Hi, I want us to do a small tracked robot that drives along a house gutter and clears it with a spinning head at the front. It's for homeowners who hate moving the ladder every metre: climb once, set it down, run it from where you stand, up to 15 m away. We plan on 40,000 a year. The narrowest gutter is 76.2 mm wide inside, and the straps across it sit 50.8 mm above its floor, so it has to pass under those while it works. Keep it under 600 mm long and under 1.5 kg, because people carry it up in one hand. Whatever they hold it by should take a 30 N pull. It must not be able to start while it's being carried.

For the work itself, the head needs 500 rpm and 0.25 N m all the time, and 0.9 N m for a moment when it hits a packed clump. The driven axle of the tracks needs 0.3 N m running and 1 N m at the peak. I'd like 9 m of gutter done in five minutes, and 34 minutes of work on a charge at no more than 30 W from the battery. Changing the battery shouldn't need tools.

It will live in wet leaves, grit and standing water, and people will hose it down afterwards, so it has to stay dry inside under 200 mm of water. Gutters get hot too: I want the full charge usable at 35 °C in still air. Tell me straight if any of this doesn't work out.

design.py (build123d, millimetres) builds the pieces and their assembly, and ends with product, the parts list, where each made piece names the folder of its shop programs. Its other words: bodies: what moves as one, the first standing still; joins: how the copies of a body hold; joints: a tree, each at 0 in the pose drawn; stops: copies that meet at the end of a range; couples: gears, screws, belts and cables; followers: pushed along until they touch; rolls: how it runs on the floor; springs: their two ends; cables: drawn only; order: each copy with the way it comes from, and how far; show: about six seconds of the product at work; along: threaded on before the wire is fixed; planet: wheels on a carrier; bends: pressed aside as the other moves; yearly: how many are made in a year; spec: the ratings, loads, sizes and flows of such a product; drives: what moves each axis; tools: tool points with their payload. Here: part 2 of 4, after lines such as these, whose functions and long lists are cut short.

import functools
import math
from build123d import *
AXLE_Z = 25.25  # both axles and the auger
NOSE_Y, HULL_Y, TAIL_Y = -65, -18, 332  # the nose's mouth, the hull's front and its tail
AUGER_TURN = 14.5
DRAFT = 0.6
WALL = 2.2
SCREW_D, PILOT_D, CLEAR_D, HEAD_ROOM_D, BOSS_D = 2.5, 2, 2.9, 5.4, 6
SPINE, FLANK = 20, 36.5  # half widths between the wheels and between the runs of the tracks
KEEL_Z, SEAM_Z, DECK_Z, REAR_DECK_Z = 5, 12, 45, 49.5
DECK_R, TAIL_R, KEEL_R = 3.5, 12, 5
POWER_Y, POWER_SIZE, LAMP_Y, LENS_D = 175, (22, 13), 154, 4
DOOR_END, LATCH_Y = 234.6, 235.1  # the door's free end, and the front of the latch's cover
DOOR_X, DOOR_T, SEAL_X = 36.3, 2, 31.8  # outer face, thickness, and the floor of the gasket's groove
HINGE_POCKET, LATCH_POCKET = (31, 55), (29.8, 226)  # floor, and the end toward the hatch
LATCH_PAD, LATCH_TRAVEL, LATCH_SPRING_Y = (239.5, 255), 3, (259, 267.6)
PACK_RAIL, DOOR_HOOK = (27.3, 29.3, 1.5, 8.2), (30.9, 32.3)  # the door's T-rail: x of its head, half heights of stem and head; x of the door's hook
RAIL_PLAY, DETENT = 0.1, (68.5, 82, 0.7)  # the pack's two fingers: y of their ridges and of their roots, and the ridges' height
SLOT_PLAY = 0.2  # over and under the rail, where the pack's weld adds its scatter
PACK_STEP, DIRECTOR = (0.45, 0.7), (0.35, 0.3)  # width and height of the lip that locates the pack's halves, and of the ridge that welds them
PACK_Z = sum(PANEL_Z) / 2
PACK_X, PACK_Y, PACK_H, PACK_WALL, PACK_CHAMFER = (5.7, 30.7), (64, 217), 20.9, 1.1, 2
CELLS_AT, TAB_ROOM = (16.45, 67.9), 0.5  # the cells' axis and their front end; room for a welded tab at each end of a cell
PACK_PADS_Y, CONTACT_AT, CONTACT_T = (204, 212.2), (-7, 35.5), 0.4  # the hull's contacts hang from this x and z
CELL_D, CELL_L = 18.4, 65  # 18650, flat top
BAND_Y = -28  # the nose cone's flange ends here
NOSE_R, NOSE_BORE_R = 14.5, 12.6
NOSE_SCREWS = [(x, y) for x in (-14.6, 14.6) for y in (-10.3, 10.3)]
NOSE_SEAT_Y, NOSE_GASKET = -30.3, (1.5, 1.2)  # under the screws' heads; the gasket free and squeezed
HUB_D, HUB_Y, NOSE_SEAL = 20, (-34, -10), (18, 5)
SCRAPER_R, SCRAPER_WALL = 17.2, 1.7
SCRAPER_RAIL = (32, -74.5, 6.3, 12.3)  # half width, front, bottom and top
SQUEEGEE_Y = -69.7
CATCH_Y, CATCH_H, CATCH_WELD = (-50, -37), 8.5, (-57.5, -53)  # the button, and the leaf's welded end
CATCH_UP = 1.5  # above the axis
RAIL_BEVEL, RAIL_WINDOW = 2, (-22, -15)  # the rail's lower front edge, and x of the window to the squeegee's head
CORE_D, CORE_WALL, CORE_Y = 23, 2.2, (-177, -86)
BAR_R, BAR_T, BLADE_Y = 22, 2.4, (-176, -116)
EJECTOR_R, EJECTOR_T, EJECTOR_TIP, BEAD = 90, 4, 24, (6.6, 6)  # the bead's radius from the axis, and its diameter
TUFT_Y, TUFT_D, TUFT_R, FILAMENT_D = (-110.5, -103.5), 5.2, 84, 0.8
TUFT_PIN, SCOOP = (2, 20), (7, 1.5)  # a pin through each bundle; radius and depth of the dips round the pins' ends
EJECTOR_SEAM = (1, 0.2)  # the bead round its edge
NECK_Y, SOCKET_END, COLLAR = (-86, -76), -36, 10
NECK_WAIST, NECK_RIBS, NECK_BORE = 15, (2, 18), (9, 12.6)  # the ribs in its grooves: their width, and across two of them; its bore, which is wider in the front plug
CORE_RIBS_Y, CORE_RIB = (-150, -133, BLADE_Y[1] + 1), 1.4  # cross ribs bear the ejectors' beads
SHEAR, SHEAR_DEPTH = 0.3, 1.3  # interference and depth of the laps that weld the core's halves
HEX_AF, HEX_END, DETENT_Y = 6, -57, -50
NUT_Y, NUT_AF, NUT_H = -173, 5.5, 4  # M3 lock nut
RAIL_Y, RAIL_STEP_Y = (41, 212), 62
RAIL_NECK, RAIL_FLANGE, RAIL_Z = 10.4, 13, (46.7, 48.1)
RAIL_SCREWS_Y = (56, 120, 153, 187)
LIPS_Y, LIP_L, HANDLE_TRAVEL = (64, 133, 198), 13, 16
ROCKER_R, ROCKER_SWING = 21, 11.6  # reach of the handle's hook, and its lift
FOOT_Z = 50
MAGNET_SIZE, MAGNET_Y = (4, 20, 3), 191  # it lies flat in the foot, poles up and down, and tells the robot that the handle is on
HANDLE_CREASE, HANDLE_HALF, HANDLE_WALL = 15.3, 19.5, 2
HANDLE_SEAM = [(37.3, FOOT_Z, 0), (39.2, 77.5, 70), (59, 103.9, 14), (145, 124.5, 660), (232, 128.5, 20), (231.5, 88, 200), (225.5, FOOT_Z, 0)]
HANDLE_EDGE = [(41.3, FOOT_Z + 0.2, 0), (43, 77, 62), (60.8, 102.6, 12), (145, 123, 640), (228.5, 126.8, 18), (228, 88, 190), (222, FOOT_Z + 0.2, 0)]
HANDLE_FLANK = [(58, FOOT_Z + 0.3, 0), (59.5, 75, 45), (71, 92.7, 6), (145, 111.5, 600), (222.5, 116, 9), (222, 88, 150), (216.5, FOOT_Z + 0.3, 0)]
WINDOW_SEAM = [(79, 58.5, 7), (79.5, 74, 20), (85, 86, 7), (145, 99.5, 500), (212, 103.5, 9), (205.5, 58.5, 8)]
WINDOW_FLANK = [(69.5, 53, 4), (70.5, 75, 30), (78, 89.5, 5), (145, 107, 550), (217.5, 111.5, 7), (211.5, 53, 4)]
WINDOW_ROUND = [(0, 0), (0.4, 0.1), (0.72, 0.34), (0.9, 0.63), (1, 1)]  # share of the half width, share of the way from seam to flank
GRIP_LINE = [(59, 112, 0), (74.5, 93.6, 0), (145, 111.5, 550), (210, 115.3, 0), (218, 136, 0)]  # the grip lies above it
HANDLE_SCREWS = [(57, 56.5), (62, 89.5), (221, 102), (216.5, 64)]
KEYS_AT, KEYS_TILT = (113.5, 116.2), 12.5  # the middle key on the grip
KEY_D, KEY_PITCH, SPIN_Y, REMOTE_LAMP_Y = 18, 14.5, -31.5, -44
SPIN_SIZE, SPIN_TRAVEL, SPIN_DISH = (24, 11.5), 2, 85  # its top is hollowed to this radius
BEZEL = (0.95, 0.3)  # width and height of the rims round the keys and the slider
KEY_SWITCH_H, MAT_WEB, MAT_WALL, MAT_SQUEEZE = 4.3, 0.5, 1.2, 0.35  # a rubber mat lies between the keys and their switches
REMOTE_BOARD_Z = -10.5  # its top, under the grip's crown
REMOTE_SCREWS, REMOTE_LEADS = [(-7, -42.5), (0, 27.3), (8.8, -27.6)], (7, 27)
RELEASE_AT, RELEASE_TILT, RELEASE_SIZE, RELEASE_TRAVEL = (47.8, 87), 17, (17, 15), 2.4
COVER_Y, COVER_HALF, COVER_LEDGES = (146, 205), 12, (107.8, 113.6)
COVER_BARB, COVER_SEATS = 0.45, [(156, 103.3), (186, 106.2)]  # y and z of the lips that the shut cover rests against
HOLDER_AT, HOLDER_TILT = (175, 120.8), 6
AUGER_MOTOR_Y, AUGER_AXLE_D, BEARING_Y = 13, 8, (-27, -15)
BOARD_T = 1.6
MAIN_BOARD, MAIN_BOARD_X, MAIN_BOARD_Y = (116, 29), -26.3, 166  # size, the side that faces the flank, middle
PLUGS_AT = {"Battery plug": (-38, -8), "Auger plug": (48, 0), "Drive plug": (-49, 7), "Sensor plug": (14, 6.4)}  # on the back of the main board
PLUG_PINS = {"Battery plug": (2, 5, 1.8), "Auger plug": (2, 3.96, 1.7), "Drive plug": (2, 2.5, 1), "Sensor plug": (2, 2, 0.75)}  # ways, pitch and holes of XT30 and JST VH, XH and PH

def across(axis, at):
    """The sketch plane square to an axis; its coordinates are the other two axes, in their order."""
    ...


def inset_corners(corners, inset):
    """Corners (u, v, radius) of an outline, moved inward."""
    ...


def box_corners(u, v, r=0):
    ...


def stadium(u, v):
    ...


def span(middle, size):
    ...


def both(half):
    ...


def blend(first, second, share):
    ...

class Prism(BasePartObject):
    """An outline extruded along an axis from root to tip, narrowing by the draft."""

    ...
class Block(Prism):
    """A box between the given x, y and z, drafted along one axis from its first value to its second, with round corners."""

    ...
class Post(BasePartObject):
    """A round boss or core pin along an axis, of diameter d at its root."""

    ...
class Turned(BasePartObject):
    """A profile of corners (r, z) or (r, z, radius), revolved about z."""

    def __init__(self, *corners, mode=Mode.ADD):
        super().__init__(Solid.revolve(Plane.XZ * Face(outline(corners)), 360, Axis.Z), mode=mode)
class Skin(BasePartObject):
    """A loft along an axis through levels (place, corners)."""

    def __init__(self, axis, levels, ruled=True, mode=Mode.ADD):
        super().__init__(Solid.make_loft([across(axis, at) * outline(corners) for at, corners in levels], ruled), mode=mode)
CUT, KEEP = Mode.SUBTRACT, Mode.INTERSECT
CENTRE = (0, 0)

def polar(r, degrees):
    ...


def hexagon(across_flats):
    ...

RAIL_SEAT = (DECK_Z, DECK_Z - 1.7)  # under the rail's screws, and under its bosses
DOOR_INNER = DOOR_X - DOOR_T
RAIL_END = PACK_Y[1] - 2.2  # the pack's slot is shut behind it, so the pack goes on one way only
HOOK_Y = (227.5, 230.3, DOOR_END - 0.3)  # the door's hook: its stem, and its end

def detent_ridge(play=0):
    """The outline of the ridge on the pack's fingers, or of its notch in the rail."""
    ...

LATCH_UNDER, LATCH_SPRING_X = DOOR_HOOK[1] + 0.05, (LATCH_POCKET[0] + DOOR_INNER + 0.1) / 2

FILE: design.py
def make_door_latch():
    under, top, bolt = LATCH_UNDER, DOOR_INNER, HOOK_Y[2] - 2.1
    with BuildPart() as latch:
        Prism("z", [(under, bolt), (under + 0.3, bolt), (top - 0.25, bolt + 1.4), (top - 0.25, LATCH_Y + 1), (under, LATCH_Y + 1)], *span(PACK_Z, 12), draft=0)
        Block("x", (under, top), (LATCH_Y + 0.2, LATCH_SPRING_Y[0]), span(PACK_Z, 15), draft=0)
        Block("x", (under, LATCH_POCKET[0] + 0.15), (LATCH_Y + 0.2, LATCH_SPRING_Y[0]), span(PACK_Z, 15), draft=0)
        Block("x", (top, DOOR_X - 0.1), LATCH_PAD, span(PACK_Z, 11.5), r=2.2, draft=0)
        Block("x", (LATCH_POCKET[0], under), (LATCH_Y + 1.7, LATCH_SPRING_Y[0] - 1.5), span(PACK_Z, 12), draft=0, mode=CUT)
        Block("x", (under, top + 0.4), (LATCH_PAD[0] + 1.5, LATCH_PAD[1] - 1.5), span(PACK_Z, 8.5), r=1, draft=0, mode=CUT)
        Post("y", (LATCH_SPRING_X, PACK_Z), 2.8, LATCH_SPRING_Y[0], LATCH_SPRING_Y[0] + 2.5, draft=5)  # holds the spring
        for k in range(4):
            Block("x", (DOOR_X - 0.2, DOOR_X + 0.6), span(LATCH_PAD[0] + 2.8 + 3.3 * k, 1.8), span(PACK_Z, 9), draft=20)
    return latch.part


PACK_PLAN = box_corners((PACK_X[0], PACK_RAIL[0] - RAIL_PLAY), PACK_Y, 1.6)
PAD_X, PAD_SIZE = PACK_X[0] + PACK_WALL, (7, 11)
CELLS_Y = [CELLS_AT[1] + k * (CELL_L + TAB_ROOM) for k in range(2)]
CELL_STOPS = (CELLS_Y[0] - TAB_ROOM, CELLS_Y[1] + CELL_L + TAB_ROOM)  # the protection board lies behind the second


def pack_body(side, inset=0):
    """A long chamfer leads it over the hatch's sill."""
    with BuildPart() as body:
        Block("z", (PACK_X[0] + inset, PACK_RAIL[0] - RAIL_PLAY - inset), (PACK_Y[0] + inset, PACK_Y[1] - inset), (0, side * (PACK_H / 2 - inset)), r=max(1.6 - inset, 0.4))
        split(bisect_by=Plane((PACK_X[0] + PACK_CHAMFER, 0, side * PACK_H / 2), z_dir=(1, 0, -side)).offset(inset), keep=Keep.TOP)
    return body.part


def pad_windows():
    with BuildPart() as windows:
        for y in PACK_PADS_Y:
            Block("x", (PACK_X[0] - 1, PAD_X + 0.15), span(y, 6), both(4.2), draft=0)
    return windows.part


def rail_slot(side):
    """The T-slot, open at the front; there it also frees a finger from the roof."""
    head_in, head_out, stem, head = PACK_RAIL
    with BuildPart() as slot:
        Block("z", (head_in - RAIL_PLAY, head_out + RAIL_PLAY), (PACK_Y[0], RAIL_END + 0.3), (0, side * (head + SLOT_PLAY)))
        Block("z", (head_out, PACK_X[1] + 1), (PACK_Y[0], RAIL_END + 0.3), (0, side * (stem + SLOT_PLAY)), draft=0)
        Block("z", (head_in - RAIL_PLAY, head_out + RAIL_PLAY), (PACK_Y[0], DETENT[1]), (0, side * PACK_H / 2))
        Prism("z", detent_ridge(), side * (stem + SLOT_PLAY), side * PACK_H, draft=0, mode=CUT)
    return slot.part


def pack_half(side):
    """The upper or lower half of the pack's case; z = 0 is their seam."""
    head_in, _, _, head = PACK_RAIL
    with BuildPart() as room:
        add(pack_body(side, PACK_WALL))
        for y in (CELL_STOPS[0] - 0.6, CELL_STOPS[1] + 0.6):  # the cells' end stops
            Block("z", (CELLS_AT[0] - 5, PACK_X[1]), span(y, 1), (side * 4, side * PACK_H), draft=-DRAFT, mode=CUT)
        for y in PACK_PADS_Y:  # behind each contact pad
            Block("z", (PAD_X + CONTACT_T + 0.06, PAD_X + 3), span(y, 1.2), (0, side * PACK_H), draft=-DRAFT, mode=CUT)
            Block("z", (PACK_X[0], PAD_X + 1), span(y, 1.3), (side * (PAD_SIZE[1] / 2 + 0.1), side * PACK_H), draft=-DRAFT, mode=CUT)
        for k in (-0.5, 0.5, 1.5):  # and beside it
            Block("z", (PACK_X[0], PAD_X + 1.2), span(PACK_PADS_Y[0] + k * (PACK_PADS_Y[1] - PACK_PADS_Y[0]), 1.1), (0, side * PACK_H), draft=-DRAFT, mode=CUT)
    with BuildPart() as half:
        add(pack_body(side))
        Block("z", (head_in - 1, PACK_X[1]), (PACK_Y[0] + 2, PACK_Y[1] - 0.5), (0, side * (head + 1.5)))  # hooks over the door's T-rail
        add(rail_slot(side), mode=CUT)
        add(room.part, mode=CUT)
        add(pad_windows(), mode=CUT)
    return half.part


def pack_band(outer, inner, height, draft=0):
    """A band on the pack's seam between two distances from the outside, broken at the contacts' pads."""
    with BuildPart() as band:
        Prism("z", PACK_PLAN, 0, height, draft=draft, inset=outer)
        Prism("z", PACK_PLAN, 0, height, draft=-draft, inset=inner, mode=CUT)
        Block("z", (PACK_X[0] - 1, PAD_X + 1), (PACK_PADS_Y[0] - 3.6, PACK_PADS_Y[1] + 3.6), both(1), draft=0, mode=CUT)
    return band.part


def make_pack_top():
    """A 60 degree ridge on its outer land melts into the lower half; the weld ends when the lands meet."""
    (lip, depth), (base, ridge) = PACK_STEP, DIRECTOR
    land = PACK_WALL - lip - 0.05
    with BuildPart() as top:
        add(pack_half(1))
        add(pack_band(land, PACK_WALL + 0.05, depth + 0.15), mode=CUT)
        add(pack_band(*span(land / 2, base + 0.05), -ridge, draft=30))
    return top.part


def make_pack_bottom():
    lip, depth = PACK_STEP
    with BuildPart() as bottom:
        add(pack_half(-1))
        add(pack_band(PACK_WALL - lip, PACK_WALL, depth))
    return bottom.part


def make_pack_pad():
    with BuildPart() as pad:
        with BuildSketch():
            RectangleRounded(*PAD_SIZE, 0.5)
        extrude(amount=CONTACT_T)
    return pad.part


CONTACT_HOLES = [(0, 2.7), (-4.6, 1.8)]  # for the screw and the peg
CONTACT_W, CONTACT_FOOT, CONTACT_BENDS, CONTACT_R = (5.4, 4), (-6.6, 7), [(55, 10.2), (68, 2)], 0.8  # widths of foot and leaf; each bend's angle and the leg after it
CONTACT_STEP, CONTACT_FREE = 2.4, 7.5  # the leaf begins here; free, it stands so many degrees nearer to the pack, which gives 1.5 mm and 4 N


def make_contact():
    """A leaf under a screw; the pack's pad presses its knee back. The foot's upper face lies on z = 0."""
    point, heading, sides = Vector(CONTACT_FOOT[1], 0), 0, [[Edge.make_line((CONTACT_FOOT[0], -depth), (CONTACT_FOOT[1], -depth))] for depth in (0, CONTACT_T)]
    for angle, leg in CONTACT_BENDS:
        centre = point + Vector(*polar(CONTACT_R + CONTACT_T, heading - 90))
        for edges, radius in zip(sides, (CONTACT_R + CONTACT_T, CONTACT_R)):
            arc = [centre + Vector(*polar(radius, heading + 90 - angle * share)) for share in (0, 0.5, 1)]
            edges += [Edge.make_three_point_arc(*arc), Edge.make_line(arc[-1], arc[-1] + Vector(*polar(leg, heading - angle)))]
        point, heading = sides[0][-1] @ 1, heading - angle
    ends = [Edge.make_line(sides[0][k] @ t, sides[1][k] @ t) for k, t in ((0, 0), (-1, 1))]
    with BuildPart() as contact:
        with BuildSketch(Plane.XZ):
            add(Face(Wire(sides[0] + sides[1] + ends)))
        extrude(amount=CONTACT_W[1] / 2, both=True)
        Block("z", (CONTACT_FOOT[0], CONTACT_STEP), both(CONTACT_W[0] / 2), (0, -CONTACT_T), draft=0)
        for x, d in CONTACT_HOLES:
            Post("z", (x, 0), d, 1, -1, draft=0, mode=CUT)
    return contact.part


def make_main_board():
    with BuildPart() as board:
        with BuildSketch():
            RectangleRounded(*MAIN_BOARD, 1)
            for name, (ways, pitch, hole) in PLUG_PINS.items():
                with Locations(PLUGS_AT[name]), GridLocations(pitch, 1, ways, 1):
                    Circle(hole / 2, mode=CUT)
        extrude(amount=BOARD_T)
    return board.part


# ---------------------------------------------------------------- nose and scraper
# Pieces on the auger's axis are built along z, which is the robot's y; their y points to the floor.

ON_AUGER = Pos(0, 0, AXLE_Z) * Rot(-90, 0, 0)
NOSE_SECTION = box_corners(both(SPINE), (AXLE_Z - DECK_Z, AXLE_Z - KEEL_Z), DECK_R + 0.5)
PLATE_Y = BAND_Y + 2  # the back of the nose cone's front plate
CATCH_X, CATCH_T, CATCH_W = 17.2, (1.3, 1.6, 1.45, 1.2), 7  # the leaf's face, its thickness at root, knee, button and barb, and its width
NOSE_TOP, NOSE_BOTTOM = AXLE_Z - DECK_Z + SCRAPER_WALL + 0.3, AXLE_Z - KEEL_Z - SCRAPER_WALL - 0.3  # just within the scraper's root
GUSSETS = [(0, -58), (-7, -48), (7, -48)]  # x and front end
KEY_RIB = (17, -58)  # a rib under the nose is this deep at this y, so that the scraper won't go on upside down


def catch_windows():
    """The scraper's catches pass through the nose cone's plate."""
    with BuildPart() as windows:
        for side in (-1, 1):
            Block("z", (side * (NOSE_R + 0.5), side * (CATCH_X + 0.1)), span(-CATCH_UP, CATCH_W + 0.6), (BAND_Y - 1, PLATE_Y), draft=0)
    return windows.part


def nose_gussets():
    """Ribs from the plate to the tube; they also keep the scraper from turning."""
    inner, root = NOSE_BORE_R + 0.5, BAND_Y + 0.5
    with BuildPart() as gussets:
        for x, end in GUSSETS:
            foot, top = math.sqrt(inner**2 - x**2), math.sqrt(NOSE_R**2 - x**2)
            Skin("z", [(root, box_corners(span(x, 1.5), (NOSE_TOP, -foot))), (end, box_corners(span(x, 0.85), (-top + 0.2, -foot)))])
        Skin("z", [(root, box_corners(both(0.9), (inner, NOSE_BOTTOM))), (KEY_RIB[1], box_corners(both(0.55), (inner, KEY_RIB[0])))])
        for side in (-1, 1):
            for y in span(-CATCH_UP, CATCH_W + 2.2):
                Skin("z", [(z, box_corners((side * math.sqrt(inner**2 - y**2), side * x), span(y, thick))) for z, x, thick in ((root, CATCH_X + 0.7, 1.2), (CATCH_Y[1], math.sqrt(NOSE_R**2 - y**2), 1))])
    return gussets.part


def make_nose_cone():
    gasket_y, bearing_r, seal_r, seal_y = HULL_Y - NOSE_GASKET[1], 8.06, NOSE_SEAL[0] / 2 - 0.06, HUB_Y[0] + NOSE_SEAL[1]
    with BuildPart() as nose:
        Prism("z", NOSE_SECTION, HULL_Y, BAND_Y)
        Prism("z", NOSE_SECTION, HULL_Y, PLATE_Y, inset=1.8, mode=CUT)
        for at in NOSE_SCREWS:
            Post("z", at, 7, gasket_y, BAND_Y + 0.5, draft=-DRAFT)
            Block("z", (at[0], math.copysign(SPINE - 1.2, at[0])), span(at[1], 6.9), (gasket_y, BAND_Y + 0.5), draft=-DRAFT)
            Post("z", at, BOSS_D + 0.2, BAND_Y, NOSE_SEAT_Y, draft=1)
        Post("z", CENTRE, 2 * NOSE_BORE_R + 1, BAND_Y - 1, HULL_Y, draft=0, mode=CUT)
        Turned((NOSE_BORE_R + 0.1, NOSE_Y), (NOSE_R, NOSE_Y), (NOSE_R + 0.38, BAND_Y), (NOSE_R + 0.38, PLATE_Y), (NOSE_R + 0.3, gasket_y), (HUB_D / 2, gasket_y), (HUB_D / 2 - 0.09, HUB_Y[1] - 0.5),
               (HUB_D / 2 - 0.5, HUB_Y[1]), (bearing_r + 0.3, HUB_Y[1]), (bearing_r + 0.045, HUB_Y[1] - 0.3), (bearing_r, BEARING_Y[1]), (7, BEARING_Y[1]), (6.9, BEARING_Y[0] + 5), (bearing_r, BEARING_Y[0] + 5),
               (bearing_r + 0.065, seal_y), (seal_r, seal_y), (seal_r + 0.045, HUB_Y[0] + 0.3), (seal_r + 0.35, HUB_Y[0]), (seal_r + 1.6, HUB_Y[0]), (seal_r + 1.73, gasket_y - WALL), (NOSE_BORE_R - 0.35, gasket_y - WALL))
        for root, tip in ((BEARING_Y[0] + 5, BEARING_Y[0] + 0.3), (BEARING_Y[1], BEARING_Y[1] + 4.4)):  # crush ribs take up the seats' scatter
            with PolarLocations(bearing_r + 0.45, 8):
                Post("z", CENTRE, 1.2, root, tip)
        add(nose_gussets())
        add(catch_windows(), mode=CUT)
        for at in NOSE_SCREWS:
            Post("z", at, CLEAR_D, NOSE_SEAT_Y, HULL_Y, draft=-DRAFT, mode=CUT)
    return nose.part


def make_nose_gasket():
    with BuildPart() as gasket:
        with BuildSketch():
            RectangleRounded(35.8, 29.4, 3.5)
            Circle(HUB_D / 2 + 0.1, mode=CUT)
            with Locations(*NOSE_SCREWS):
                Circle(CLEAR_D / 2 - 0.1, mode=CUT)
        extrude(amount=-NOSE_GASKET[0])
    return gasket.part


def scraper_sleeve(inset=0, past=0):
    """The tapered sleeve, square at its root and round on top at its mouth."""
    top, bottom = AXLE_Z - DECK_Z, AXLE_Z - KEEL_Z
    root = [(-SPINE + 0.1, top, 4), (SPINE - 0.1, top, 4), (SPINE - 0.1, bottom, 4), (-SPINE + 0.1, bottom, 4)]
    mouth = [(-SCRAPER_R, -SCRAPER_R, SCRAPER_R - 0.2), (SCRAPER_R, -SCRAPER_R, SCRAPER_R - 0.2), (SCRAPER_R, AXLE_Z - SCRAPER_RAIL[2], 3), (-SCRAPER_R, AXLE_Z - SCRAPER_RAIL[2], 3)]
    end = 1 - inset / (BAND_Y - NOSE_Y)
    with BuildPart() as sleeve:
        Skin("z", [(BAND_Y + share * (NOSE_Y - BAND_Y), inset_corners(blend(root, mouth, share), inset)) for share in (-past, end)])
    return sleeve.part


SLOT_FLOOR = AXLE_Z - SCRAPER_RAIL[2] - 1.4  # the squeegee's head rests here
SQUEEGEE_SLOT = [(SLOT_FLOOR - 2.2, SQUEEGEE_Y - 2.7), (SLOT_FLOOR, SQUEEGEE_Y - 2.7), (SLOT_FLOOR, SQUEEGEE_Y - 1.1), (SLOT_FLOOR + 4, SQUEEGEE_Y - 1.1),
                 (SLOT_FLOOR + 4, SQUEEGEE_Y + 1.1), (SLOT_FLOOR, SQUEEGEE_Y + 1.1), (SLOT_FLOOR, SQUEEGEE_Y + 2.7), (SLOT_FLOOR - 2.2, SQUEEGEE_Y + 2.7)]
SQUEEGEE_SECTION = [(y, side * half) for side in (-1, 1) for y, half in ((SLOT_FLOOR - 2.35, 2.7), (SLOT_FLOOR, 2.7), (SLOT_FLOOR, 1), (AXLE_Z - 0.4, 0.8))[::-side]]
SQUEEGEE_HALF = SCRAPER_RAIL[0] + 1


def scraper_side_holes(side):
    """The button's window and half of the squeegee's slot."""
    with BuildPart() as holes:
        Block("x", (side * (SPINE + 2), side * 15.5), span(-CATCH_UP, CATCH_H + 0.6), (CATCH_Y[0] - 0.3, CATCH_Y[1] + 0.3), r=1, draft=0)
        Prism("x", SQUEEGEE_SLOT, 0, side * (SCRAPER_RAIL[0] + 1), draft=-0.55)
    return holes.part


def rail_window():
    with BuildPart() as window:
        Block("z", RAIL_WINDOW, (SLOT_FLOOR - 2.1, SLOT_FLOOR - 0.1), (SQUEEGEE_Y - 2, SCRAPER_RAIL[1] - 1), draft=-1)
    return window.part


def make_scraper():
    half, front, bottom, top = SCRAPER_RAIL
    with BuildPart() as foot:
        add(scraper_sleeve())
        split(bisect_by=across("y", AXLE_Z - top), keep=Keep.BOTTOM)
    with BuildPart() as rail:
        Block("z", both(half), (AXLE_Z - top, AXLE_Z - bottom), (NOSE_Y, front))
        chamfer(rail.edges().group_by(Axis.Z)[0].sort_by(Axis.Y)[-1], RAIL_BEVEL)
    with BuildPart() as scraper:
        add(scraper_sleeve())
        fillet(scraper.edges().group_by(Axis.Z)[0], 0.7)
        add([foot.part, rail.part])
        for side in (-1, 1):  # webs carry the rail's ends
            Skin("x", [(side * 15, box_corners((AXLE_Z - bottom - 2.6, AXLE_Z - bottom - 0.2), (NOSE_Y, CATCH_Y[1] + 3))), (side * (half - 0.2), box_corners((AXLE_Z - bottom - 2.3, AXLE_Z - bottom - 0.5), (NOSE_Y, NOSE_Y + 1.5)))])
        add(scraper_sleeve(SCRAPER_WALL, 0.02), mode=CUT)
        Post("z", CENTRE, 2 * NOSE_R + 0.4, NOSE_Y, NOSE_Y + 2.5, draft=0, mode=CUT)
        add([rail_window(), *(scraper_side_holes(side) for side in (-1, 1))], mode=CUT)
    return scraper.part


def make_squeegee():
    """A rubber profile along x; its head is squeezed in the middle of the slot."""
    with BuildPart() as squeegee:
        with BuildSketch(Plane.YZ):
            with Locations((0, SQUEEGEE_Y)):
                Polygon(*SQUEEGEE_SECTION, align=None)
        extrude(amount=SQUEEGEE_HALF, both=True)
    return squeegee.part


def scraper_wall_x(y):
    """The inside of the scraper's side wall."""
    return SPINE - 0.1 - SCRAPER_WALL - (SPINE - 0.1 - SCRAPER_R) * (y - BAND_Y) / (NOSE_Y - BAND_Y)


def make_scraper_catch():
    """A tapered leaf whose front end is welded in the scraper; its barb holds behind the nose cone's plate."""
    (root, knee), end, half = CATCH_WELD, PLATE_Y + 3, CATCH_W / 2
    face = [(scraper_wall_x(root), root), (scraper_wall_x(knee), knee), (CATCH_X, CATCH_Y[1]), (CATCH_X, PLATE_Y + 0.1)]
    barb = [(CATCH_X + 0.85, PLATE_Y + 0.1), (CATCH_X + 0.85, PLATE_Y + 0.6), (CATCH_X - 0.2, end), (CATCH_X - CATCH_T[-1], end)]
    with BuildPart() as catch:
        Prism("y", face + barb + [(x - thick, y) for (x, y), thick in zip(face, CATCH_T)][::-1], -half, half, draft=0)
        Prism("x", [(side * u, y) for side in (-1, 1) for u, y in ((half - 1, root), (half, knee), (half, end))[::side]], NOSE_R, SPINE, draft=0, mode=KEEP)
        Block("x", (CATCH_X - 0.9, SPINE - 0.7), both(CATCH_H / 2), CATCH_Y, r=0.8, draft=1)
        for y in (-CATCH_H / 2 + 1.1, 0, CATCH_H / 2 - 1.1):
            Block("x", (SPINE - 0.8, SPINE + 0.4), span(y, 1.7), (CATCH_Y[0] + 0.6, CATCH_Y[1] - 0.6), draft=15)
    return catch.part


# ---------------------------------------------------------------- auger
# The ejectors leave along x, the breaker bars and sweepers along y.

TURNED_AUGER = ON_AUGER * Rot(0, 0, -AUGER_TURN)
LUG_H, LUG_GAP = 5, 3.6  # the neck's lugs, along the axis, and the gap between two
SEAM = (0.4, 0.25)  # width and depth of the fine grooves round core and socket
PLUG_R = CORE_D / 2 - 1.8
NUT_RIB_Y, BETWEEN_BEADS = NUT_Y + NUT_H + 1, BEAD[0] - BEAD[1] / 2 - 0.1
WELD_LAPS = [((1.7, BETWEEN_BEADS), NUT_RIB_Y, CORE_RIB), *(((0, BETWEEN_BEADS), y, CORE_RIB) for y in CORE_RIBS_Y[:2]),
             ((0, 8), CORE_RIBS_Y[2], CORE_RIB), ((0, 8), CORE_Y[1] - COLLAR - CORE_WALL / 2, CORE_WALL)]  # x, and the middle and thickness of the wall


def neck_lugs(y, play=0, reach=CORE_D / 2):
    """Four lugs, which lie in the windows of a collar."""
    with BuildPart() as lugs:
        for side in (-1, 1):
            for way in (-1, 1):
                Block("y", (way * (LUG_GAP / 2 - play), way * CORE_D), (side * (LUG_GAP / 2 - play), side * (CORE_D / 2 + 1)), span(y, LUG_H + 2 * play), draft=-1 if play else 0)
        Post("z", CENTRE, 2 * reach, y - LUG_H, y + LUG_H, draft=0, mode=KEEP)
    return lugs.part


def seam(y):
    (width, depth), radius = SEAM, CORE_D / 2
    return Turned((radius - depth, y), (radius + 0.01, y - width / 2), (radius + 0.01, y + width / 2), mode=Mode.PRIVATE)


def core_room(inset):
    with BuildPart() as room:
        Post("z", CENTRE, CORE_D - 2 * inset, CORE_Y[0] + inset, CORE_Y[1] - COLLAR - inset, draft=0)
        Block("y", both(CORE_D), (-0.5, CORE_D), (CORE_Y[0] + inset, CORE_Y[1] - COLLAR - inset), mode=KEEP)
    return room.part


def core_through_holes():
    with BuildPart() as holes:
        for y in TUFT_Y:
            Post("y", (0, y), TUFT_D, CORE_D / 2, 0, draft=-DRAFT)
            Post("y", (0, y), TUFT_D - 0.1, CORE_D / 2 - 0.9, CORE_D / 2, draft=-30)  # leads the bundle in
        add(neck_lugs(CORE_Y[1] - COLLAR / 2, 0.05, CORE_D))
    return holes.part


def nut_coring():
    with BuildPart() as pocket:
        Block("z", both(1.6), (4.8, 8.8), (CORE_Y[0], NUT_Y + NUT_H - 0.6), r=0.8)
    return pocket.part


def scoops():
    """Round dips in the core, in which the sweepers' pins end."""
    radius, depth = SCOOP
    with BuildPart() as dips:
        with Locations(*((x, 0) for x in both(CORE_D / 2 - depth + radius))):
            Turned((0, TUFT_Y[0] - radius), (radius, TUFT_Y[0] - radius, radius - 0.1), (radius, TUFT_Y[1] + radius, radius - 0.1), (0, TUFT_Y[1] + radius))
    return dips.part


def make_auger_half():
    """Half of the core with one breaker bar. The core is two like halves, welded, so that it has even walls"""
    radius, (bead_r, bead_d) = CORE_D / 2, BEAD
    with BuildPart() as hollow:
        add(core_room(CORE_WALL))
        for y in (NUT_RIB_Y, *CORE_RIBS_Y):
            Block("y", both(radius), (-1, radius), span(y, CORE_RIB), draft=-DRAFT, mode=CUT)
        Block("y", both(4.3), (-1, radius), (CORE_Y[0], NUT_Y), draft=-DRAFT, mode=CUT)  # bears the nut
        Block("y", both(3.2), (1, radius), (NUT_Y - 1, NUT_Y + NUT_H + 1), draft=-DRAFT, mode=CUT)  # with half of its pocket
        Prism("z", hexagon(NUT_AF + 0.14), NUT_Y, NUT_Y + NUT_H + 0.2, draft=0)
        for y in TUFT_Y:
            Post("y", (0, y), TUFT_D + 2.6, -1, radius, draft=-DRAFT, mode=CUT)
        for side in (-1, 1):  # behind the scoops
            Block("y", (side * (radius - SCOOP[1] - 1.8), side * CORE_D), (-1, radius), (TUFT_Y[0] - 5, TUFT_Y[1] + 6), draft=-DRAFT, mode=CUT)
    with BuildPart() as half:
        Post("z", CENTRE, CORE_D, *CORE_Y, draft=0)
        add([seam(y) for y in (BLADE_Y[1] + 0.6, CORE_Y[1] - COLLAR - 0.4)], mode=CUT)
        Block("y", both(BAR_T / 2 + 0.1), (radius - 1, BAR_R), (CORE_Y[0] + 0.02, BLADE_Y[1]))
        add(hollow.part, mode=CUT)
        Post("z", CENTRE, 2 * PLUG_R, CORE_Y[1] - COLLAR, CORE_Y[1], draft=0, mode=CUT)
        for side in (-1, 1):
            Post("z", (side * bead_r, 0), bead_d + 0.3, CORE_Y[0], BLADE_Y[1] + 0.2, draft=0, mode=CUT)
            Block("z", (side * bead_r, side * CORE_D), both(EJECTOR_T / 2 + 0.1), (CORE_Y[0], BLADE_Y[1] + 0.2), draft=0, mode=CUT)
        Post("z", CENTRE, 3.3, CORE_Y[0], NUT_Y + 7, draft=0, mode=CUT)
        for y in TUFT_Y:
            Post("x", (0, y), TUFT_PIN[0] + 0.05, -radius, radius, draft=0, mode=CUT)
        add([core_through_holes(), scoops(), nut_coring()], mode=CUT)
        split(bisect_by=Plane.XZ, keep=Keep.BOTTOM)
        for (inner, outer), y, thick in WELD_LAPS:  # a tongue on one side of each cross wall shears into the other half's rebate
            face, flank = y - thick / 2, y + SHEAR / 2
            Prism("x", [(0, face), (0, flank), (0.4 - SHEAR_DEPTH, flank), (-SHEAR_DEPTH, flank - 0.4), (-SHEAR_DEPTH, face)], inner + 0.1, outer - 0.1, draft=0)
            Block("y", (-inner, -outer), (0, SHEAR_DEPTH + 0.3), (face - 0.1, flank - SHEAR), draft=0, mode=CUT)
        peg_x, peg_y = 9.8, CORE_Y[1] - COLLAR - CORE_WALL  # a peg and its hole locate the halves before the tongues meet
        Post("y", (peg_x, peg_y), 1.3, 0, -2.2)
        Post("y", (-peg_x, peg_y), 1.4, 0, 2.5, mode=CUT)
    return half.part

def make_breaker():
    radius, back = CORE_D / 2, CORE_Y[0]
    tip, teeth = back - 10.8, 6
    edge = [(r, tip + 0.2 + 6.6 * ((r - 4.5) / (BAR_R - 4.5)) ** 1.25 + 0.7 * (k % 2)) for k in range(2 * teeth) for r in [4.5 + (BAR_R - 4.5) * k / (2 * teeth - 1)]]
    with BuildPart() as wings:
        for side in (-1, 1):
            Prism("x", [(side * r, y) for r, y in edge] + [(side * (BAR_R + 0.05), back), (side * 4.5, back)], -BAR_T, BAR_T, draft=0)
        Block("z", both(BAR_T / 2 + 0.05), both(BAR_R + 1), (back, tip), mode=KEEP)
    with BuildPart() as breaker:
        Turned((0, back), (radius, back), (radius - 0.1, tip, 9), (0, tip))
        add(wings.part)
        Turned((5.3, back), (radius - 2, back), (radius - 2.2, back - 3.6), (5.5, back - 7.4), mode=CUT)
        Post("z", CENTRE, 7.2, BREAKER_SEAT, tip - 1, draft=-1, mode=CUT)
        Post("z", CENTRE, 3.3, BREAKER_SEAT, back, draft=0, mode=CUT)
        for side in (-1, 1):  # two pegs in the ejectors' slots keep it from turning
            Block("z", (side * 9.8, side * 11.2), both(EJECTOR_T / 2), (back, BLADE_Y[0] - 0.05), draft=0)
    return breaker.part


BREAKER_SEAT = CORE_Y[0] - 7


def make_ejector():
    """A flat flap along x; its bead slides into a groove of the core."""
    (front, back), (bead_r, bead_d) = BLADE_Y, BEAD
    shape, (seam_w, seam_h) = [(0, front), (EJECTOR_R, front, 4), (EJECTOR_R, front + EJECTOR_TIP, 4), (21, back, 8), (0, back)], EJECTOR_SEAM
    with BuildPart() as bead:
        Prism("y", shape, *both(seam_w / 2), draft=0, inset=-seam_h)
        split(bisect_by=across("x", CORE_D / 2 + 0.5), keep=Keep.TOP)
    with BuildPart() as flap:
        Prism("y", shape, *both(EJECTOR_T / 2), draft=0)
        fillet([edge for face in flap.faces().filter_by(Plane.XZ) for edge in face.edges() if edge.center().X > 0], 0.6)
        add(bead.part)
        split(bisect_by=across("x", bead_r), keep=Keep.TOP)
        Post("z", (bead_r, 0), bead_d, front, back, draft=0)
    return flap.part


def filament(number, across_root, fan, bend):
    """One crimped filament along y; fan spreads it, and bend turns it toward x where it leaves the core."""
    steps, knee, middle, heading, edges = 16, (5, 3.2), Vector(0, 10), 90, ([], [])
    for k in range(steps + 1):
        share = max(k - 2, 0) / (steps - 2)
        beside = across_root + (across_root * fan + 0.9 * math.sin(2.4 * number)) * share**1.15 + 0.55 * min(3 * share, 1) * math.sin(k * math.pi / 2 + number * share)
        for edge, side in zip(edges, (-1, 1)):
            edge.append(middle + Vector(*polar(beside + side * FILAMENT_D / 2, heading + 90)))
        heading -= bend / knee[0] if 0 < k <= knee[0] else 0
        middle += Vector(*polar(knee[1] if k < knee[0] else (TUFT_R - 10 - number * 7 % 5 - math.prod(knee)) / (steps - knee[0]), heading))
    return Pos(0, 0, -FILAMENT_D / 2) * Solid.extrude(Face(Wire.make_polygon(edges[0] + edges[1][::-1])), (0, 0, FILAMENT_D))


def make_sweeper():
    """A bundle of crimped filaments, fused in the middle, that is drawn through the core and pinned. The floor bends its lower end."""
    roots = [((k - (count - 1) / 2) * 0.95, row) for row, count in ((-2, 3), (-1, 4), (0, 5), (1, 4), (2, 3)) for k in range(count)]
    with BuildPart() as sweeper:
        Post("y", CENTRE, TUFT_D - 0.05, -10.8, 10.8, draft=0)
        Post("x", CENTRE, TUFT_PIN[0] - 0.05, *both(TUFT_D), draft=0, mode=CUT)
        add([Rot(0, 0, turn) * Pos(0, 0, 0.76 * row) * Rot(0.5 * row, 0, 0) * filament(number, u, fan, bend)
             for turn, fan, bend in ((180, 5.5, 0), (0, 2.2, 97 - AUGER_TURN)) for number, (u, row) in enumerate(roots)], clean=False)
    return sweeper.part


def socket_collar(mouth):
    """The room in the socket's collar and in its four windows."""
    with BuildPart() as room:
        Post("z", CENTRE, 2 * PLUG_R + 0.22, mouth, mouth + COLLAR)
        add(neck_lugs(mouth + COLLAR / 2, 0.05))
    return room.part


def neck_bore():
    """Its core pin shuts off the hexagon in the socket's floor."""
    (narrow, wide), front = (d / 2 for d in NECK_BORE), NECK_Y[0] - NECK_Y[1]
    return Turned((0, COLLAR), (narrow - 0.2, COLLAR), (narrow, front), (wide - 0.1, front - 3), (wide, front - COLLAR), (0, front - COLLAR), mode=Mode.PRIVATE)


def make_neck():
    """The ringed joint, of TPU 95 Shore A, which keeps the auger's whirl over 1400 rpm; z = 0 is the socket's mouth.

    It is moulded into the socket's collar and through its windows. The core's halves are welded round its front plug, and squeeze it.
    """
    front, radius, waist = NECK_Y[0] - NECK_Y[1], CORE_D / 2, NECK_WAIST / 2
    middle, plug_r, (rib_w, rib_span) = front / 2, PLUG_R + 0.05, NECK_RIBS
    with BuildPart() as neck:
        Turned((0, front - COLLAR), (plug_r - 0.8, front - COLLAR), (plug_r, front - COLLAR + 0.8), (plug_r, front), (radius, front), (radius, front + 1.2, 0.5), (waist, front + 1.6, 0.9), (waist, middle - 1.3, 0.9),
               (10.8, middle - 1, 0.8), (10.8, middle + 1, 0.8), (waist, middle + 1.3, 0.9), (waist, -1.6, 0.9), (radius, -1.2, 0.5), (radius, 0), (0, 0))
        with PolarLocations(0, 2, 0, 180):
            Prism("z", stadium(both(rib_span / 2), both(rib_w / 2)), front + 0.5, -0.5, draft=0)
        add([neck_lugs(front - COLLAR / 2, reach=radius - 0.2), socket_collar(0)])
        add(neck_bore(), mode=CUT)
    return neck.part


def make_socket():
    """Pushes on the axle's hexagon; two beads click into the axle's groove."""
    floor, radius = NECK_Y[1] + COLLAR, CORE_D / 2
    with BuildPart() as socket:
        Post("z", CENTRE, CORE_D, NECK_Y[1], SOCKET_END, draft=0)
        chamfer(socket.edges().group_by(Axis.Z)[-1], 0.7)
        add(seam(floor + 0.4), mode=CUT)
        for side in (-1, 1):  # a dimple on each side for the fingers
            for way in (-1, 1):
                Prism("y", [(side * (radius - depth), DETENT_Y + along) for depth, along in ((-0.2, -7), (0.8, -2), (0.8, 2), (-0.2, 7))], 0, way * 5, draft=-DRAFT, mode=CUT)
        add(socket_collar(NECK_Y[1]), mode=CUT)
        Post("z", CENTRE, CORE_D - 3.6, SOCKET_END, floor + 2, mode=CUT)
        Post("z", CENTRE, 10.6, SOCKET_END, floor + 1, draft=-DRAFT)
        for turn in (0, 90):
            with Locations(Rot(0, 0, turn + 45)):
                Block("z", both(radius - 1), both(0.95), (floor + 1, SOCKET_END - 2))
        Prism("z", hexagon(HEX_AF + 0.1), DETENT_Y, SOCKET_END, draft=-0.5, mode=CUT)
        Prism("z", hexagon(HEX_AF + 0.1), DETENT_Y, floor, draft=-0.5, mode=CUT)
        for side in (-1, 1):  # slits leave a springy finger under each bead
            Prism("x", [(side * (HEX_AF / 2 + 0.3), DETENT_Y - 1), (side * (HEX_AF / 2 - 0.5), DETENT_Y - 0.65), (side * (HEX_AF / 2 - 0.5), DETENT_Y - 0.1), (side * (HEX_AF / 2 + 0.3), DETENT_Y + 1.3)], -0.9, 0.9, draft=0)
            Block("z", span(side * 1.65, 0.9), both(6.2), (floor + 2, SOCKET_END), draft=-0.5, mode=CUT)
    return socket.part


# ---------------------------------------------------------------- handle

ON_KEYS = Pos(0, *KEYS_AT) * Rot(KEYS_TILT, 0, 0)  # z is square to the grip's crown, y runs back along it
ON_RELEASE = Pos(0, *RELEASE_AT) * Rot(90 - RELEASE_TILT, 0, 0)  # z points out of the handle's front, y up along it
ON_HOLDER = Pos(0, *HOLDER_AT) * Rot(HOLDER_TILT, 0, 0) * Rot(0, 0, 90) * Rot(180, 0, 0)
ROCKER_HALF, TAB_X, GRIP_TAB_X, BOSS_END_X = 3, (3.3, 5.8), (8, 10.7), -4.2
PIVOT, FOOT_SCREWS, GRIP_SCREWS = HANDLE_SCREWS[0], HANDLE_SCREWS[::3], HANDLE_SCREWS[1:3]
SPRING_Y, SPRING_Z = 68, (56.4, 68.4)  # the latch spring stands on the rocker
RELEASE_PLATE = (-8, -6.4)  # the release's plate, behind the handle's front
KEY_TOP, KEY_SEAT, KEY_FOOT = 3.3, -3.6, REMOTE_BOARD_Z + KEY_SWITCH_H + MAT_WEB
KEY_EAR, KEY_PLAY = KEY_D / 2 + 1.1, 0.3  # the keys' ears end short of the frame by a gate's stub, and have play above, so that no key is held down
KEY_SKIRT = KEY_SEAT - KEY_PLAY - 1.1
SPIN_FLOOR, REMOTE_LENS_Z = -2.6, -3.2
KEY_OPENING = stadium(both(KEY_D / 2 + 0.25), both(KEY_PITCH + KEY_D / 2 + 0.25))
KEY_FRAME = box_corners(both(KEY_D / 2 + 1.7), both(KEY_PITCH + KEY_D / 2 + 0.3), KEY_D / 2 + 0.25)  # the inside of the frame that presses on the mat's wall
SPIN_WELL = stadium(both(SPIN_SIZE[0] / 2 + SPIN_TRAVEL + 0.6), span(SPIN_Y, SPIN_SIZE[1] + 0.5))
SPIN_SLOT, SPIN_COLLAR = box_corners(both(2.9 + SPIN_TRAVEL), span(SPIN_Y, 4.9), 1), (1, 0.5)  # the collar round the slot, under the hollow slider: its wall, and its top, which lies over the well's brim
EYE_D, EYES_ROOM = BOSS_D + 0.5, ((-70, 115), (-43, 2))
MAGNET_X = -RAIL_FLANGE - 1.35 - MAGNET_SIZE[0] / 2  # in the foot's right leg
GRIP_HALF = HANDLE_HALF - 0.6  # its edges end in a narrow land


@functools.cache
def handle_body(inset=0, side=1):
    """One side of the loop as a solid: the outside, or what lies so far within it."""
    crease, half = HANDLE_CREASE - 0.8 * inset, HANDLE_HALF - inset
    flank = blend(HANDLE_EDGE, HANDLE_FLANK, 1 - 0.03 * inset)
    with BuildPart() as body:
        Skin("x", [(side * crease * at, inset_corners(blend(HANDLE_SEAM, HANDLE_EDGE, share), inset)) for at, share in ((0, 0), (0.5, 0.31), (1, 1))], ruled=False)
        Skin("x", [(side * crease, inset_corners(HANDLE_EDGE, inset)), (side * half, [(y, max(z, FOOT_Z + 0.3 + inset), r) for y, z, r in inset_corners(flank, 0.3 * inset)])])
        Skin("x", [(side * (half + 0.1) * at - side * 0.05, inset_corners(blend(WINDOW_SEAM, WINDOW_FLANK, share), -inset * (1 - 0.7 * share))) for at, share in WINDOW_ROUND], ruled=False, mode=CUT)
    return body.part


def grip_zone(gap=0):
    """All that lies above the grip's edge."""
    with BuildPart() as zone:
        for side in (-1, 1):
            Prism("x", GRIP_LINE + [(140, 160, 0)], 0, side * (HANDLE_HALF + 2), inset=gap)
    return zone.part


def cover_zone(gap=0):
    """The cell cover's share of the grip's underside."""
    with BuildPart() as zone:
        for side in (-1, 1):
            Block("x", (0, side * (COVER_HALF - gap)), (COVER_Y[0] + gap, COVER_Y[1] - gap), (90, COVER_LEDGES[1] + 0.5))
    return zone.part


def barrel(long, wide, grown=0):
    """The release's outline: its ends bow out."""
    u, v = wide / 2 + grown, long / 2 + grown
    return [(-u, -v + 1.2, 3), (0, -v - 0.3, 14), (u, -v + 1.2, 3), (u, v - 1.2, 3), (0, v + 0.3, 14), (-u, v - 1.2, 3)]


def release_slot():
    with BuildPart() as slot:
        with Locations(ON_RELEASE * Pos(0, -RELEASE_TRAVEL / 2, 0)):
            Prism("z", barrel(RELEASE_SIZE[1] + RELEASE_TRAVEL, RELEASE_SIZE[0], 0.2), 4, -6.2, draft=0)
    return slot.part


def screw_towers():
    """The right shell's holes for the screws' heads."""
    with BuildPart() as holes:
        for at in HANDLE_SCREWS:
            Post("x", at, HEAD_ROOM_D - 0.2, BOSS_END_X - 2.3, -HANDLE_HALF - 1, draft=-DRAFT)
    return holes.part


def bottom_notches(side):
    """Openings in a shell's floor for the rocker and the foot's two tabs."""
    with BuildPart() as notches:
        Block("x", (0, side * (ROCKER_HALF + 0.3)), (43, 80), (FOOT_Z - 0.5, FOOT_Z + 3))
        if side > 0:
            for y, _ in FOOT_SCREWS:
                Block("x", (0, TAB_X[1] + 0.2), span(y, 10.2), (FOOT_Z - 0.5, FOOT_Z + 3))
    return notches.part


def handle_shell(side):
    far, boss_d = side * HANDLE_HALF, BOSS_D if side > 0 else BOSS_D + 2.4
    boss_end = BOSS_END_X if side > 0 else BOSS_END_X + 1
    with BuildPart() as fittings:
        for at in HANDLE_SCREWS:
            Post("x", at, boss_d, boss_end, far, draft=-DRAFT)
        with Locations(ON_RELEASE):  # two slotted ribs guide the release
            for y in (-10.5, -0.5):
                Block("x", (side * 9.2, far), span(y, 1.3), (RELEASE_PLATE[0] - 2, 1), draft=-DRAFT)
            Block("x", (side * 9, side * 11.4), (-15, 5), (RELEASE_PLATE[0] - 0.15, RELEASE_PLATE[1] + 0.15), draft=0, mode=CUT)
        Block("x", (0, far), span(SPRING_Y, 6.8), (SPRING_Z[1] - 1.6, SPRING_Z[1] + 1.2), draft=-DRAFT)  # with a cup for the spring
        Block("x", (0, side * 2.2), span(SPRING_Y, 4.4), (SPRING_Z[1] - 2, SPRING_Z[1]), draft=0, mode=CUT)
        if side < 0:
            Block("x", (boss_end - 0.2, far), span(PIVOT[0], 6), (FOOT_Z, PIVOT[1]), draft=-DRAFT)  # ties the lowest boss to the floor
        for y, top in zip((COVER_Y[0] - 0.6, COVER_Y[1] + 0.6), COVER_LEDGES):  # ledges for the cell cover's hooks, flush with its opening
            Block("x", (0, far), span(y, 1.4), (95, top), draft=-DRAFT)
    with BuildPart() as room:
        add(handle_body(HANDLE_WALL, side))
        add(fittings.part, mode=CUT)
    with BuildPart() as shell:
        add(handle_body(0, side))
        Skin("x", [(side * x, box_corners((y, y + thick), (z, FOOT_Z + 1))) for x, y, thick, z in ((0, 37.4, 2, 47.4), (RAIL_NECK + 0.1, 39.5, 1.2, 47.55))])  # apron over the rail
        add(room.part, mode=CUT)
        add([grip_zone(), cover_zone(), release_slot(), bottom_notches(side)], mode=CUT)
        for y, z in COVER_SEATS:
            Block("x", (side * (COVER_HALF - 1), side * (COVER_HALF + 4.2)), span(y, 6), (z, z + 1.4), draft=-DRAFT)
    return shell.part


def make_left_shell():
    with BuildPart() as shell:
        add(handle_shell(1))
        for at in HANDLE_SCREWS:
            Post("x", at, BOSS_D, BOSS_END_X, 0, draft=-DRAFT)
            Post("x", at, PILOT_D, BOSS_END_X, 12.5, draft=0.55, mode=CUT)
    return shell.part


def make_right_shell():
    with BuildPart() as shell:
        add(handle_shell(-1))
        add(screw_towers(), mode=CUT)
        for at in HANDLE_SCREWS:
            Post("x", at, BOSS_D + 0.2, BOSS_END_X, 0, draft=0, mode=CUT)
            Post("x", at, CLEAR_D, BOSS_END_X - 3, 0, draft=0, mode=CUT)
    return shell.part


def spin_collar():
    return Prism("z", SPIN_SLOT, SPIN_FLOOR, SPIN_COLLAR[1], inset=-SPIN_COLLAR[0], mode=Mode.PRIVATE)


def grip_holes():
    """Openings for the keys, the spin slider and the lamp."""
    with BuildPart() as holes:
        Prism("z", SPIN_WELL, SPIN_FLOOR, 2, draft=-DRAFT)
        add(spin_collar(), mode=CUT)
        Prism("z", SPIN_SLOT, SPIN_FLOOR - 1.6, 2, draft=-DRAFT)
        Prism("z", KEY_OPENING, KEY_SEAT, 2, draft=-DRAFT)
        Post("z", (0, REMOTE_LAMP_Y), LENS_D, REMOTE_LENS_Z, 2, draft=0)
    return holes.part


GRIP_LUGS = [(-22, -12.4), (21, -13.1), (82, -19.5)]  # y, and the z of the edge there
GRIP_EYES = [[(57.4, 84.9, 4.5), (68, 84.9, 4), (73, 95, 0), (70.6, 105.2, 0), (66.2, 104.4, 0), (68.1, 101.5, 0), (57.4, 92, 4)],
             [(225.6, 97.4, 4.5), (225.6, 106, 4), (213.2, 123.4, 0), (213.4, 125.6, 0), (203.5, 125.2, 0), (205.8, 116.5, 0), (216.4, 103, 0), (216.4, 97.4, 4)]]


def make_grip():
    """The top of the handle, which carries the remote's board and cells; z is square to its crown."""
    level = ON_KEYS.inverse()
    with BuildPart() as pads:
        for y in (37.5, 80):
            Block("z", both(10), span(y + 2.5, 3), (-20, 2), draft=-DRAFT)
        with Locations(level * ON_HOLDER):
            Block("z", both(30), both(15), (0, 20), draft=0, mode=CUT)
    with BuildPart() as fittings:
        add(pads.part)
        Prism("z", KEY_FRAME, KEY_FOOT - 1.5, 2, draft=-DRAFT, inset=-MAT_WALL - 0.9)  # its lip centres the mat
        Prism("z", KEY_FRAME, KEY_FOOT, KEY_FOOT - 1.5, draft=-8, inset=-MAT_WALL, mode=CUT)
        Prism("z", KEY_FRAME, KEY_FOOT, KEY_FOOT - MAT_SQUEEZE, draft=30, inset=-0.75)  # its bead bites into the mat
        Prism("z", KEY_FRAME, KEY_SEAT, KEY_FOOT - MAT_SQUEEZE, draft=-DRAFT, mode=CUT)
        Block("z", both(HANDLE_HALF), span(SPIN_Y, SPIN_SIZE[1] + 3.6), (SPIN_FLOOR - 1.6, 2), draft=-DRAFT)
        Post("z", (0, REMOTE_LAMP_Y), LENS_D + 3, REMOTE_LENS_Z, 2, draft=-DRAFT)
        for at in REMOTE_SCREWS:
            Post("z", at, BOSS_D - 0.6, REMOTE_BOARD_Z, 2, draft=-DRAFT)
    with BuildPart() as room:
        add([level * handle_body(HANDLE_WALL, side) for side in (-1, 1)])
        add(fittings.part, mode=CUT)
    with BuildPart() as eyes:  # the shells' upper bosses pass through two eyes
        with Locations(level):
            for eye, at in zip(GRIP_EYES, GRIP_SCREWS):
                Prism("x", eye, 0, HANDLE_HALF, draft=0)
                Post("x", at, EYE_D, 0, HANDLE_HALF, draft=0, mode=CUT)
        Block("z", GRIP_TAB_X, *EYES_ROOM, draft=-DRAFT, mode=KEEP)
    with BuildPart() as bezels:
        for shape in (KEY_OPENING, SPIN_WELL):
            Prism("z", shape, -3, 2, inset=-BEZEL[0])
        add(Part() + [Pos(0, 0, BEZEL[1]) * level * handle_body(0, side) for side in (-1, 1)], mode=KEEP)
    with BuildPart() as grip:
        add([level * handle_body(0, side) for side in (-1, 1)])
        add([bezels.part, spin_collar()])
        add(room.part, mode=CUT)
        add(level * grip_zone(0.1), mode=KEEP)
        Block("z", both(GRIP_HALF), *EYES_ROOM, draft=0, mode=KEEP)
        add(eyes.part)
        for side in (-1, 1):
            for y, edge_z in GRIP_LUGS:  # lugs inside the shells' edges take a push from the side
                Block("z", (side * 16, side * 17.35), span(y, 10), (edge_z + 4.2, edge_z - 1.6))
        add(grip_holes(), mode=CUT)
        for at in REMOTE_SCREWS:
            Post("z", at, PILOT_D, REMOTE_BOARD_Z, REMOTE_BOARD_Z + 7, mode=CUT)
    return grip.part


def cover_outline():
    with BuildPart() as room:
        Block("z", both(COVER_HALF - 0.1), (COVER_Y[0] + 0.05, COVER_Y[1] - 0.05), (COVER_LEDGES[1] + 3, 96))
    return room.part


def make_cell_cover():
    def half(side):
        with BuildPart() as wall:
            add(cover_outline())
            add(handle_body(0, side), mode=KEEP)
            add(handle_body(HANDLE_WALL, side), mode=CUT)
        return wall.part

    hooks = list(zip(COVER_Y, (1, -1), COVER_LEDGES))
    with BuildPart() as legs:
        for end, way, top in hooks:
            Block("z", both(4.1), (end - way, end + way * 1.2), (top - 9.2 + 0.3 * way, top + 2.4))
        add(cover_outline(), mode=KEEP)
    with BuildPart() as cover:
        add([half(side) for side in (-1, 1)])
        add(legs.part)
        for end, way, top in hooks:  # barbs, with a ramp each way
            Prism("x", [(end + way * 0.6, top - 0.42), (end - way * COVER_BARB, top + 0.37), (end - way * COVER_BARB, top + 0.8), (end + way * 0.3, top + 2.3), (end + way * 0.6, top + 2.3)], -3.9, 3.9, draft=0)
        for y, z in COVER_SEATS:
            for side in (-1, 1):
                Block("z", (side * (COVER_HALF - 1.8), side * (COVER_HALF - 0.3)), span(y, 4), (z - 1.9, z - 0.03))
        Post("z", (-COVER_HALF - 2, COVER_Y[1] - 10), 9, 96, 114, draft=-DRAFT, mode=CUT)  # for a fingernail
        for y, floor in ((HOLDER_AT[0] - 7, 101.5), (HOLDER_AT[0] + 9, 102.6)):  # two ribs keep the cells in
            Block("z", both(8), span(y, 1.3), (floor, HOLDER_AT[1] - 12.3 + (y - HOLDER_AT[0]) * math.tan(math.radians(HOLDER_TILT))))
    return cover.part


def make_foot():
    """Slides on the rail; its lips pass under the rail's flanges."""
    edge = [(RAIL_NECK + 0.3, 41.9, 0), (RAIL_NECK + 0.3, 40.8, 0), (HANDLE_CREASE + 0.2, 41.4, 0), (HANDLE_HALF - 0.1, 58, 0), (HANDLE_HALF - 0.1, 216, 0), (HANDLE_CREASE, 221.5, 0), (6, 224.5, 0)]
    plate_z, leg_z, leg_x = RAIL_Z[1] + 0.2, DECK_Z + 0.2, RAIL_FLANGE + 0.3
    with BuildPart() as tabs:  # the shells' lower bosses pass through two tabs
        for y, z in FOOT_SCREWS:
            Prism("x", [(y - 4.9, FOOT_Z - 0.5), (y + 4.9, FOOT_Z - 0.5), (y + 4.65, z + 4.8, 4.5), (y - 4.65, z + 4.8, 4.5)], 0, RAIL_NECK, draft=0)
            Post("x", (y, z), EYE_D, 0, RAIL_NECK, draft=0, mode=CUT)
        Block("z", TAB_X, (0, TAIL_Y), (FOOT_Z - 0.5, FOOT_Z + 20), mode=KEEP)
    with BuildPart() as foot:
        Prism("z", edge + [(-x, y, r) for x, y, r in edge[::-1]], plate_z, FOOT_Z)
        for side in (-1, 1):
            Block("z", (side * (RAIL_NECK + 0.3), side * leg_x), (41.2, RAIL_STEP_Y - HANDLE_TRAVEL - 0.3), (plate_z, leg_z))
            Block("z", (side * leg_x, side * (leg_x + 2)), (44, RAIL_Y[1]), (plate_z, leg_z))
            for y in LIPS_Y:
                Block("z", (side * (RAIL_NECK + 0.25), side * (leg_x + 0.5)), (y, y + LIP_L), (RAIL_Z[0] - 0.2, leg_z), draft=0)
        wide, long, high = MAGNET_SIZE
        Block("z", (-leg_x - 1, MAGNET_X - wide / 2 - 1), span(MAGNET_Y, long + 2.4), (plate_z, FOOT_Z - high - 1.3))
        add([foot_windows(), magnet_pocket()], mode=CUT)
        add(tabs.part)
    return foot.part


def magnet_pocket():
    """Open toward the right shell, which shuts the magnet in, and won't go on over one that stands on edge."""
    wide, long, high = MAGNET_SIZE
    return Block("z", span(MAGNET_X, wide + 0.1), span(MAGNET_Y, long + 0.2), (FOOT_Z - high - 0.1, FOOT_Z + 0.5), mode=Mode.PRIVATE)


def foot_windows():
    """Over each lip, for the mould's steel, and one for the hook."""
    with BuildPart() as windows:
        for side in (-1, 1):
            for y in LIPS_Y:
                Block("z", (side * (RAIL_NECK + 0.1), side * (RAIL_FLANGE + 0.35)), (y - 0.15, y + LIP_L + 0.15), (RAIL_Z[0] - 0.2, FOOT_Z + 0.5), draft=-DRAFT)
        Block("z", both(2.3), (67, PIVOT[0] + ROCKER_R + 1), (RAIL_Z[1], FOOT_Z + 0.5), draft=0)
    return windows.part


def hook_y(z, play=0):
    """The hook's bearing face is an arc about its pivot, so that a pull doesn't lift it."""
    return PIVOT[0] + math.sqrt((ROCKER_R + play) ** 2 - (PIVOT[1] - z) ** 2)


def rail_pockets():
    with BuildPart() as pockets:
        for y in RAIL_SCREWS_Y:
            Post("z", (0, y), HEAD_ROOM_D - 0.2, RAIL_SEAT[0], RAIL_Z[1] + 1, draft=-DRAFT)
            Post("z", (0, y), CLEAR_D, RAIL_SEAT[1], RAIL_SEAT[0], draft=0)
        Skin("z", [(z, box_corners(both(half), (front, hook_y(z, 0.35)))) for z, half, front in ((DECK_Z, 7.9, 67.1), (RAIL_Z[1] + 0.5, 8, 67))])
    return pockets.part


def make_rail():
    stop_y = LIPS_Y[1] + LIP_L + HANDLE_TRAVEL
    with BuildPart() as rail:
        Block("z", both(RAIL_NECK), RAIL_Y, (RAIL_Z[0], DECK_Z))
        Block("z", both(RAIL_NECK), (RAIL_Y[0], RAIL_STEP_Y), (RAIL_Z[0], RAIL_Z[0] + 0.5))
        Block("z", both(RAIL_FLANGE), (RAIL_STEP_Y, RAIL_Y[1]), RAIL_Z)
        for y in ((RAIL_STEP_Y, LIPS_Y[0]), (stop_y, stop_y + 2)):  # stops for the foot's lips
            Block("z", both(RAIL_FLANGE), y, (RAIL_Z[0], DECK_Z), draft=0)
        for side in (-1, 1):  # notches let the lips lift off
            for y in LIPS_Y[:2]:
                Block("z", (side * RAIL_NECK, side * (RAIL_FLANGE + 1)), (y + HANDLE_TRAVEL - 0.6, y + HANDLE_TRAVEL + LIP_L + 0.3), (RAIL_Z[0], RAIL_Z[1] + 1), draft=0, mode=CUT)
        for y in RAIL_SCREWS_Y:
            Post("z", (0, y), 7, DECK_Z, RAIL_SEAT[1], draft=2)
        add(rail_pockets(), mode=CUT)
    return rail.part


def make_rocker():
    """The release presses its front arm down, and its hook lifts out of the rail."""
    y, z = PIVOT
    hook_z = RAIL_Z[1] - 1.9
    with BuildPart() as rocker:
        Prism("x", [(44, z + 0.2), (44, z - 2), (y, z - 3.6), (66, 53), (73.4, hook_z), (hook_y(hook_z), hook_z), (hook_y(RAIL_Z[1] + 0.4), RAIL_Z[1] + 0.4), (hook_y(53) - 0.4, 53), (73, SPRING_Z[0]), (y, SPRING_Z[0]), (y - 3, z + 0.2)], -1.9, 1.9, draft=0)
        for side in (-1, 1):
            Post("x", PIVOT, 9.4, 0, side * ROCKER_HALF, draft=0)
        Post("z", (0, SPRING_Y), 2.8, SPRING_Z[0] - 0.1, SPRING_Z[0] + 2.4, draft=4)
        Post("x", PIVOT, BOSS_D + 0.35, -ROCKER_HALF, ROCKER_HALF, draft=0, mode=CUT)
    return rocker.part


def make_release():
    """A hollow pad on a plate, whose tongue reaches down to the rocker."""
    wide, long = RELEASE_SIZE
    back, front = RELEASE_PLATE
    slope = Plane((0, 0, 2.2), z_dir=(0, 0.12, 1), x_dir=(1, 0, 0))
    with BuildPart() as hollow:
        Prism("z", barrel(long, wide), back, 5, inset=1.7)
        split(bisect_by=slope.offset(-1.8), keep=Keep.BOTTOM)
    with BuildPart() as release:
        Prism("z", barrel(long, wide), front, 5)
        split(bisect_by=slope, keep=Keep.BOTTOM)
        fillet(release.faces().sort_by(Axis.Z)[-1].edges(), 1)
        with Locations(slope.location):
            for y in (-4.2, -1.4, 1.4, 4.2):
                Block("z", both(wide / 2 - 2), span(y, 1.4), (-0.1, 0.35), draft=30)
        Prism("z", [(-11.2, -12, 1), (-3, -15, 2), (-2.5, -28.6, 0), (2.5, -28.6, 0), (3, -15, 2), (11.2, -12, 1), (11.2, 4, 1), (7, 9.3, 2), (-7, 9.3, 2), (-11.2, 4, 1)], back, front, draft=0)
        Post("x", (-28.6, (back + front) / 2), front - back, -2.5, 2.5, draft=0)
        add(hollow.part, mode=CUT)
    return release.part
